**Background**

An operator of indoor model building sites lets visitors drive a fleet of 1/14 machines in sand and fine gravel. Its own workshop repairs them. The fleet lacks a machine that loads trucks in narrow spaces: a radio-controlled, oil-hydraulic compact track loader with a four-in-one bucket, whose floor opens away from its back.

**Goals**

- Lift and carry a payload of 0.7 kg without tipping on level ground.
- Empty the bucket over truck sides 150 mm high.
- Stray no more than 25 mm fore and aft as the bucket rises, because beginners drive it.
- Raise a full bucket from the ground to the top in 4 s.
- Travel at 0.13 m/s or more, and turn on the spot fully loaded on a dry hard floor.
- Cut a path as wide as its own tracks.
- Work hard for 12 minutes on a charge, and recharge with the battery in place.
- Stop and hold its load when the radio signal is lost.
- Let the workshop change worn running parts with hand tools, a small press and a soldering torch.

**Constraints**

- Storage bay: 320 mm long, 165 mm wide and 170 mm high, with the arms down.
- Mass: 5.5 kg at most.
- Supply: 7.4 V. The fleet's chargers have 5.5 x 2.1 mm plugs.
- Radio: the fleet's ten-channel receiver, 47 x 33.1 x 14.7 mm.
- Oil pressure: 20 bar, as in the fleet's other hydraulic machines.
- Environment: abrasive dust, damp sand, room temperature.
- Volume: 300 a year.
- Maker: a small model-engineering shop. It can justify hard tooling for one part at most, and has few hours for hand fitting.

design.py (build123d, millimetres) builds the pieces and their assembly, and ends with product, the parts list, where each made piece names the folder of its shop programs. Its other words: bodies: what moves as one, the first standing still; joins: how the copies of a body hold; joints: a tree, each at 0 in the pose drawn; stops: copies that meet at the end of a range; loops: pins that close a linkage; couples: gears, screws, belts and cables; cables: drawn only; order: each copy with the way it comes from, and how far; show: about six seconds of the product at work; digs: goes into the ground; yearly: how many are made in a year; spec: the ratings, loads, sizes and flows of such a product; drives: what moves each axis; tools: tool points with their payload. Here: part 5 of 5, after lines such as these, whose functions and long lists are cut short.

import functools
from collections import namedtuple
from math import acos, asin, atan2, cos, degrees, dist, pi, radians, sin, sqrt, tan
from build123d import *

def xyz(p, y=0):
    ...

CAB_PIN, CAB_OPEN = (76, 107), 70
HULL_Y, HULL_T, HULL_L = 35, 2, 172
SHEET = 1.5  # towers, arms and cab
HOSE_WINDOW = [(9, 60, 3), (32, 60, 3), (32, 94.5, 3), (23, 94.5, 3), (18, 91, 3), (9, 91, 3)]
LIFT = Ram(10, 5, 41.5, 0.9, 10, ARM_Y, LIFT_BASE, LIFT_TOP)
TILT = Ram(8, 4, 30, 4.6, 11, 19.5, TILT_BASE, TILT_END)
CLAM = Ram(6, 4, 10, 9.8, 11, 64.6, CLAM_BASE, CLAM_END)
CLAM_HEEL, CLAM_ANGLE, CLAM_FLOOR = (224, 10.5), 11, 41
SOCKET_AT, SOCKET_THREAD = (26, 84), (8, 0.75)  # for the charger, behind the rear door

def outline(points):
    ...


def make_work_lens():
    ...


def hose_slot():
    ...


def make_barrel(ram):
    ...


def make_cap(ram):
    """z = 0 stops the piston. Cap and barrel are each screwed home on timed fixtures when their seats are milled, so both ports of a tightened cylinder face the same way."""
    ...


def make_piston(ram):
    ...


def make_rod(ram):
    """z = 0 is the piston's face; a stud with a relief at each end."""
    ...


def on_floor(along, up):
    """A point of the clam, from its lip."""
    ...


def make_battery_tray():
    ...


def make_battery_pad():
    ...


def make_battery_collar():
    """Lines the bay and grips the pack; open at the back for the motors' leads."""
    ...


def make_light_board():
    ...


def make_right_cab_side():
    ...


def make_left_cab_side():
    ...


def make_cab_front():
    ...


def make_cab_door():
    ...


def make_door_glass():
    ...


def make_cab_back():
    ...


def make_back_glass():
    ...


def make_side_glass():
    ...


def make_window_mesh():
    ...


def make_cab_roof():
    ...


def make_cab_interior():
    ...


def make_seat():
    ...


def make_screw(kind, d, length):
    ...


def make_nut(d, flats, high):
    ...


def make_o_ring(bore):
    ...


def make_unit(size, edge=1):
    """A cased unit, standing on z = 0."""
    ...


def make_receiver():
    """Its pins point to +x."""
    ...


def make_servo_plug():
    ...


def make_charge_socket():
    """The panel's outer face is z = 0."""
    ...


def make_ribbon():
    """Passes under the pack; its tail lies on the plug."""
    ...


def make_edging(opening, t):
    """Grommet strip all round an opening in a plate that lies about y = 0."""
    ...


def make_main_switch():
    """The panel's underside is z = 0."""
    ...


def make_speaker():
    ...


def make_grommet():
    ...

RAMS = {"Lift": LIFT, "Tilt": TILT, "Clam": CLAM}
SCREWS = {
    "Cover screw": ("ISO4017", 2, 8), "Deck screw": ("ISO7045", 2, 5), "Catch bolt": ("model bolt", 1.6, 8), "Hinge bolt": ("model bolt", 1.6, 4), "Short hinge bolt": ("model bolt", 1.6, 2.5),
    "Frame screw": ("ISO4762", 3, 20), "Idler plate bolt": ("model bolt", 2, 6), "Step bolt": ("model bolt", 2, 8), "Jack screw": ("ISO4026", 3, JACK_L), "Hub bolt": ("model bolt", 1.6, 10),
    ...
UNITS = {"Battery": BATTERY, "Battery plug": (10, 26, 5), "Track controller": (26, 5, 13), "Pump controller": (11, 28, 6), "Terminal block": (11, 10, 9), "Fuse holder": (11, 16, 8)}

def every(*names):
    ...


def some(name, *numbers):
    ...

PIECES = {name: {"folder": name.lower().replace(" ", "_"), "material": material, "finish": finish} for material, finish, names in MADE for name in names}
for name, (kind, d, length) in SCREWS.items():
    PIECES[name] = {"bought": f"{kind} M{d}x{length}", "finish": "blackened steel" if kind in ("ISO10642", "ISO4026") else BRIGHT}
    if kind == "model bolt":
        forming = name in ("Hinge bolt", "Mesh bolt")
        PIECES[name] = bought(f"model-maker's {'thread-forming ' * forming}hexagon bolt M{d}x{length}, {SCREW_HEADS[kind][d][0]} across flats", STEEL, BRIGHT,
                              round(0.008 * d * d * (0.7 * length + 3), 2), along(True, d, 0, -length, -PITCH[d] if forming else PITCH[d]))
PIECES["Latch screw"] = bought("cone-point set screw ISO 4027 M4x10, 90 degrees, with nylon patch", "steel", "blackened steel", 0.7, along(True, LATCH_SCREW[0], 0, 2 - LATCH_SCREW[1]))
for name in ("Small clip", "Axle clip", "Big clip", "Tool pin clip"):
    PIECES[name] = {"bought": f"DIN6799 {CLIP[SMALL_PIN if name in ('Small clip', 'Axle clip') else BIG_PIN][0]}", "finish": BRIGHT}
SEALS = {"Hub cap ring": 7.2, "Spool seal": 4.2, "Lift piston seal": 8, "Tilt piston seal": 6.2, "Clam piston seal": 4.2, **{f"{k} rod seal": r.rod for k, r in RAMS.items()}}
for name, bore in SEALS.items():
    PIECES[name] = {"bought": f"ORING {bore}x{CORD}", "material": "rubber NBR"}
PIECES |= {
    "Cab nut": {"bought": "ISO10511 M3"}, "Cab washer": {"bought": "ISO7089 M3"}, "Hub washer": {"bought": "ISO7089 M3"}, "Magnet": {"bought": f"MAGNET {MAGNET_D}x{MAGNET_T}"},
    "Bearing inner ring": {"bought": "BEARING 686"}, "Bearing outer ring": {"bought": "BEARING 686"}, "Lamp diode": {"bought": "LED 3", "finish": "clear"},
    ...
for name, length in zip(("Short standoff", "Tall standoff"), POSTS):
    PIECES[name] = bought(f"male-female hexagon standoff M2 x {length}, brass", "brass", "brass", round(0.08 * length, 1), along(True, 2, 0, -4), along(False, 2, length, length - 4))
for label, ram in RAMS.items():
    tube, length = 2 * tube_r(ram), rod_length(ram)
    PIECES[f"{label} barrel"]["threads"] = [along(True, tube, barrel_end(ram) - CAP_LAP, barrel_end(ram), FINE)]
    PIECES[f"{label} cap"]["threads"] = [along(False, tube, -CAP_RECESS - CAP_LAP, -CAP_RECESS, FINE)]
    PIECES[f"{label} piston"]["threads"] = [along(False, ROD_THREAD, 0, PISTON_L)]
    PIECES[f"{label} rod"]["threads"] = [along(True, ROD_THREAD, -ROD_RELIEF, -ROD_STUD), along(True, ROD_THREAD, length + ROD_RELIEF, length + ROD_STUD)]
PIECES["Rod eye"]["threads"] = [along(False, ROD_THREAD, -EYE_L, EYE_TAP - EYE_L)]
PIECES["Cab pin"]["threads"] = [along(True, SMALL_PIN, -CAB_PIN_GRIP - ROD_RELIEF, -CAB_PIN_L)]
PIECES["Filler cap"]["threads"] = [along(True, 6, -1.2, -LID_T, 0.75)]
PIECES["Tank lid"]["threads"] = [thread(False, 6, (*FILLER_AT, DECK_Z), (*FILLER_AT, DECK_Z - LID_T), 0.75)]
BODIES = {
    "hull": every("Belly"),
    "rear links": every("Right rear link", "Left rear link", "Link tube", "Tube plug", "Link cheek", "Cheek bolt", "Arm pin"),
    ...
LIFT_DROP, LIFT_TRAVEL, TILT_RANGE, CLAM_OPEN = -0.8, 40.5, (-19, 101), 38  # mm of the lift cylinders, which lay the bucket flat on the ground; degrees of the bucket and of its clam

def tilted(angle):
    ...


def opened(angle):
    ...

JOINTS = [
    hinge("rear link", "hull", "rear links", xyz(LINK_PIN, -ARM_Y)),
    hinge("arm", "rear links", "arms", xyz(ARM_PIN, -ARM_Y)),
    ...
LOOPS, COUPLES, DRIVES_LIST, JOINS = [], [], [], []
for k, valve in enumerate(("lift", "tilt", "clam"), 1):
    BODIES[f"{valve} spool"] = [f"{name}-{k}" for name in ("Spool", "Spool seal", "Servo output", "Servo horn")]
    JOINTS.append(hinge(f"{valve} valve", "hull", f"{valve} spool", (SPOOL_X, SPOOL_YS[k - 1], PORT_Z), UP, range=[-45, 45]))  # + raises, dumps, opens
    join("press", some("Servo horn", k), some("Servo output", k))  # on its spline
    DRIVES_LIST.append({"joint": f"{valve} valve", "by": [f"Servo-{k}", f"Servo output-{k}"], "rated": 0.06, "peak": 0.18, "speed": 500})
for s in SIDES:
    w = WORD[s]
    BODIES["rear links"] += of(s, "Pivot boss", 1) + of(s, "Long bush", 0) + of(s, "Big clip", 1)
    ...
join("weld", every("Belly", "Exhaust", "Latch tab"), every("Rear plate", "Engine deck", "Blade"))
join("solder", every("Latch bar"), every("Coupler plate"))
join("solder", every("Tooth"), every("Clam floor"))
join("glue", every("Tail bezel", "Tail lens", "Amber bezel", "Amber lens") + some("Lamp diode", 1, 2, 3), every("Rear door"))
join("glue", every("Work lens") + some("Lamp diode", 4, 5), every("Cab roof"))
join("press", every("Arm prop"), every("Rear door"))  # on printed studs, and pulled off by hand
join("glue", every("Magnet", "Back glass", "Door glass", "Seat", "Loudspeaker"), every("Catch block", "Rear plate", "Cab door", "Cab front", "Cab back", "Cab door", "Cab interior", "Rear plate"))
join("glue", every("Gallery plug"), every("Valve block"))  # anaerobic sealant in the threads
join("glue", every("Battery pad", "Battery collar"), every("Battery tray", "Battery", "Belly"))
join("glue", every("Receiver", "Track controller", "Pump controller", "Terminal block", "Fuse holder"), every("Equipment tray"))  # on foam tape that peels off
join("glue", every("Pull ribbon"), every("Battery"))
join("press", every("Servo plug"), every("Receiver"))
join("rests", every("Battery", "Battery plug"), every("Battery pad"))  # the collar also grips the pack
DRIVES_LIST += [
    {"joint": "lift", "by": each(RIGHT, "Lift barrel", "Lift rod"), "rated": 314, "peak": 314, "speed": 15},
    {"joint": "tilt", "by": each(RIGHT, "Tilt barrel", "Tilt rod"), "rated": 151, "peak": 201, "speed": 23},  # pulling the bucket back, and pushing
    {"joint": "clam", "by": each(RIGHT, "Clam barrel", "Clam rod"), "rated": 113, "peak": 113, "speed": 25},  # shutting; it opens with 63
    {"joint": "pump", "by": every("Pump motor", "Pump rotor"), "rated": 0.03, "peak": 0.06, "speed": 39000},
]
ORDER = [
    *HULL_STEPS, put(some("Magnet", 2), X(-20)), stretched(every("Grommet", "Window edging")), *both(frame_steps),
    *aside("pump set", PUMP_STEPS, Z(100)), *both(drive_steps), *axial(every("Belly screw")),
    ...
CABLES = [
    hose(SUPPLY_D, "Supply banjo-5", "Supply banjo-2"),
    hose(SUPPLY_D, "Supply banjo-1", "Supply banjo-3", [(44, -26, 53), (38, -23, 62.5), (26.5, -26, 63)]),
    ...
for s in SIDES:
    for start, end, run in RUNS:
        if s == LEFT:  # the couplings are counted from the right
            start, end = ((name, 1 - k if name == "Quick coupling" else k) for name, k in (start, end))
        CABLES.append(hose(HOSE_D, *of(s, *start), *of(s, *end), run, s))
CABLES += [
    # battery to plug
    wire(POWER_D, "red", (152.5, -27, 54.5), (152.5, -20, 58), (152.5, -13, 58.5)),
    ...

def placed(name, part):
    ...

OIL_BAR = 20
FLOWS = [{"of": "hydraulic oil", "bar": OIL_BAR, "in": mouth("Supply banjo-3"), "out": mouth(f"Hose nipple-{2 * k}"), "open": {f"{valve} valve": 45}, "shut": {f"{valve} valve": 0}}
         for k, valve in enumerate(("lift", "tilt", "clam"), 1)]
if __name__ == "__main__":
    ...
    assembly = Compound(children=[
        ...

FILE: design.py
        *placed("Tray screw", make_screw(*SCREWS["Tray screw"])),  # Tray screw
        *placed("Battery tray", make_battery_tray()),  # Battery tray
        *placed("Bay screw", make_screw(*SCREWS["Bay screw"])),  # Bay screw
        *placed("Battery pad", make_battery_pad()),  # Battery pad
        *placed("Battery collar", make_battery_collar()),  # Battery collar
        *placed("Battery", make_unit(UNITS["Battery"])),  # Battery
        *placed("Battery plug", make_unit(UNITS["Battery plug"])),  # Battery plug
        *placed("Pull ribbon", make_ribbon()),  # Pull ribbon
        *placed("Receiver", make_receiver()),  # Receiver
        *placed("Servo plug", make_servo_plug()),  # Servo plug
        *placed("Track controller", make_unit(UNITS["Track controller"])),  # Track controller
        *placed("Pump controller", make_unit(UNITS["Pump controller"])),  # Pump controller
        *placed("Terminal block", make_unit(UNITS["Terminal block"])),  # Terminal block
        *placed("Fuse holder", make_unit(UNITS["Fuse holder"])),  # Fuse holder
        *placed("Grommet", make_grommet()),  # Grommet
        *placed("Window edging", make_edging(outline(HOSE_WINDOW), HULL_T)),  # Window edging
        *placed("Slot edging", make_edging(hose_slot(), SHEET)),  # Slot edging
        *placed("Main switch", make_main_switch()),  # Main switch
        *placed("Switch nut", make_nut(6, 8, 1.6)),  # Switch nut
        *placed("Charge socket", make_charge_socket()),  # Charge socket
        *placed("Socket nut", make_nut(SOCKET_THREAD[0], 10, 2)),  # Socket nut
        *placed("Light board", make_light_board()),  # Light board
        *placed("Board screw", make_screw(*SCREWS["Board screw"])),  # Board screw
        *placed("Loudspeaker", make_speaker()),  # Loudspeaker
        *placed("Right cab side", make_right_cab_side()),  # Right cab side
        *placed("Left cab side", make_left_cab_side()),  # Left cab side
        *placed("Cab front", make_cab_front()),  # Cab front
        *placed("Cab back", make_cab_back()),  # Cab back
        *placed("Back glass", make_back_glass()),  # Back glass
        *placed("Side glass", make_side_glass()),  # Side glass
        *placed("Window mesh", make_window_mesh()),  # Window mesh
        *placed("Mesh bolt", make_screw(*SCREWS["Mesh bolt"])),  # Mesh bolt
        *placed("Cab roof", make_cab_roof()),  # Cab roof
        *placed("Work lens", make_work_lens()),  # Work lens
        *placed("Cab interior", make_cab_interior()),  # Cab interior
        *placed("Seat", make_seat()),  # Seat
        *placed("Cab door", make_cab_door()),  # Cab door
        *placed("Door glass", make_door_glass()),  # Door glass
        *placed("Lift barrel", make_barrel(LIFT)),  # Lift barrel
        *placed("Lift cap", make_cap(LIFT)),  # Lift cap
        *placed("Lift piston", make_piston(LIFT)),  # Lift piston
        *placed("Lift rod", make_rod(LIFT)),  # Lift rod
        *placed("Lift piston seal", make_o_ring(SEALS["Lift piston seal"])),  # Lift piston seal
        *placed("Lift rod seal", make_o_ring(SEALS["Lift rod seal"])),  # Lift rod seal
        *placed("Tilt barrel", make_barrel(TILT)),  # Tilt barrel
        *placed("Tilt cap", make_cap(TILT)),  # Tilt cap
        *placed("Tilt piston", make_piston(TILT)),  # Tilt piston
        *placed("Tilt rod", make_rod(TILT)),  # Tilt rod
        *placed("Tilt piston seal", make_o_ring(SEALS["Tilt piston seal"])),  # Tilt piston seal
        *placed("Tilt rod seal", make_o_ring(SEALS["Tilt rod seal"])),  # Tilt rod seal
        *placed("Clam barrel", make_barrel(CLAM)),  # Clam barrel
        *placed("Clam cap", make_cap(CLAM)),  # Clam cap
        *placed("Clam piston", make_piston(CLAM)),  # Clam piston
        *placed("Clam rod", make_rod(CLAM)),  # Clam rod
        *placed("Clam piston seal", make_o_ring(SEALS["Clam piston seal"])),  # Clam piston seal
        *placed("Clam rod seal", make_o_ring(SEALS["Clam rod seal"])),  # Clam rod seal
    ])

product = {
    "name": "RC hydraulic compact track loader, 1/14",
    "yearly": 300,
    "pieces": PIECES, "bodies": BODIES, "joins": JOINS, "joints": JOINTS, "loops": LOOPS, "couples": COUPLES, "drives": DRIVES_LIST,
    "stops": [{"joint": "cab tilt", "at": 0, "between": every("Cab front", "Belly")}, {"joint": "cab tilt", "at": CAB_OPEN, "between": every("Right cab side", "Engine deck")},
              {"joint": "rear door", "at": 0, "between": some("Magnet", 1, 2)}, {"joint": "cab door", "at": 0, "between": some("Magnet", 3, 4)}],
    "tools": [{"on": "Clam floor-1", "at": list(xyz(on_floor(-28, 14))), "payload_kg": 0.7}],
    "digs": every("Clam floor", "Tooth", "Clam side", "Side cutter", "Blade"),
    "cables": CABLES,
    "order": ORDER,
    "show": [
        {"light": True, "seconds": 0.2},
        {"move": {"right track": 200, "left track": 200, "lift": LIFT_DROP / 2, "tilt": tilted(CLAM_ANGLE), "tilt valve": 20, "pump": 360}, "seconds": 1},
        {"move": {"tilt": tilted(TILT_RANGE[0]), "tilt valve": -45, "pump": 1080}, "seconds": 0.7},
        {"move": {"lift": LIFT_TRAVEL, "tilt": tilted(45), "lift valve": 45, "tilt valve": 20, "pump": 2880}, "seconds": 1.8},
        {"move": {"tilt": tilted(95), "clam": opened(CLAM_OPEN), "lift valve": 0, "tilt valve": 45, "clam valve": 45, "pump": 3960}, "seconds": 1.1},
        {"move": {"lift": 0, "tilt": 0, "clam": 0, "right track": 0, "left track": 0, "lift valve": -45, "tilt valve": -45, "clam valve": -45, "pump": 5760}, "seconds": 1.8},
        {"move": {"lift valve": 0, "tilt valve": 0, "clam valve": 0}, "seconds": 0.2},
    ],
    "spec": {"size": [286, 148, 150.5], "grams": 4900, "volts": 7.4, "flows": FLOWS, "loads": [{"in": f"{label} barrel-1", "bar": OIL_BAR} for label in RAMS]},
}
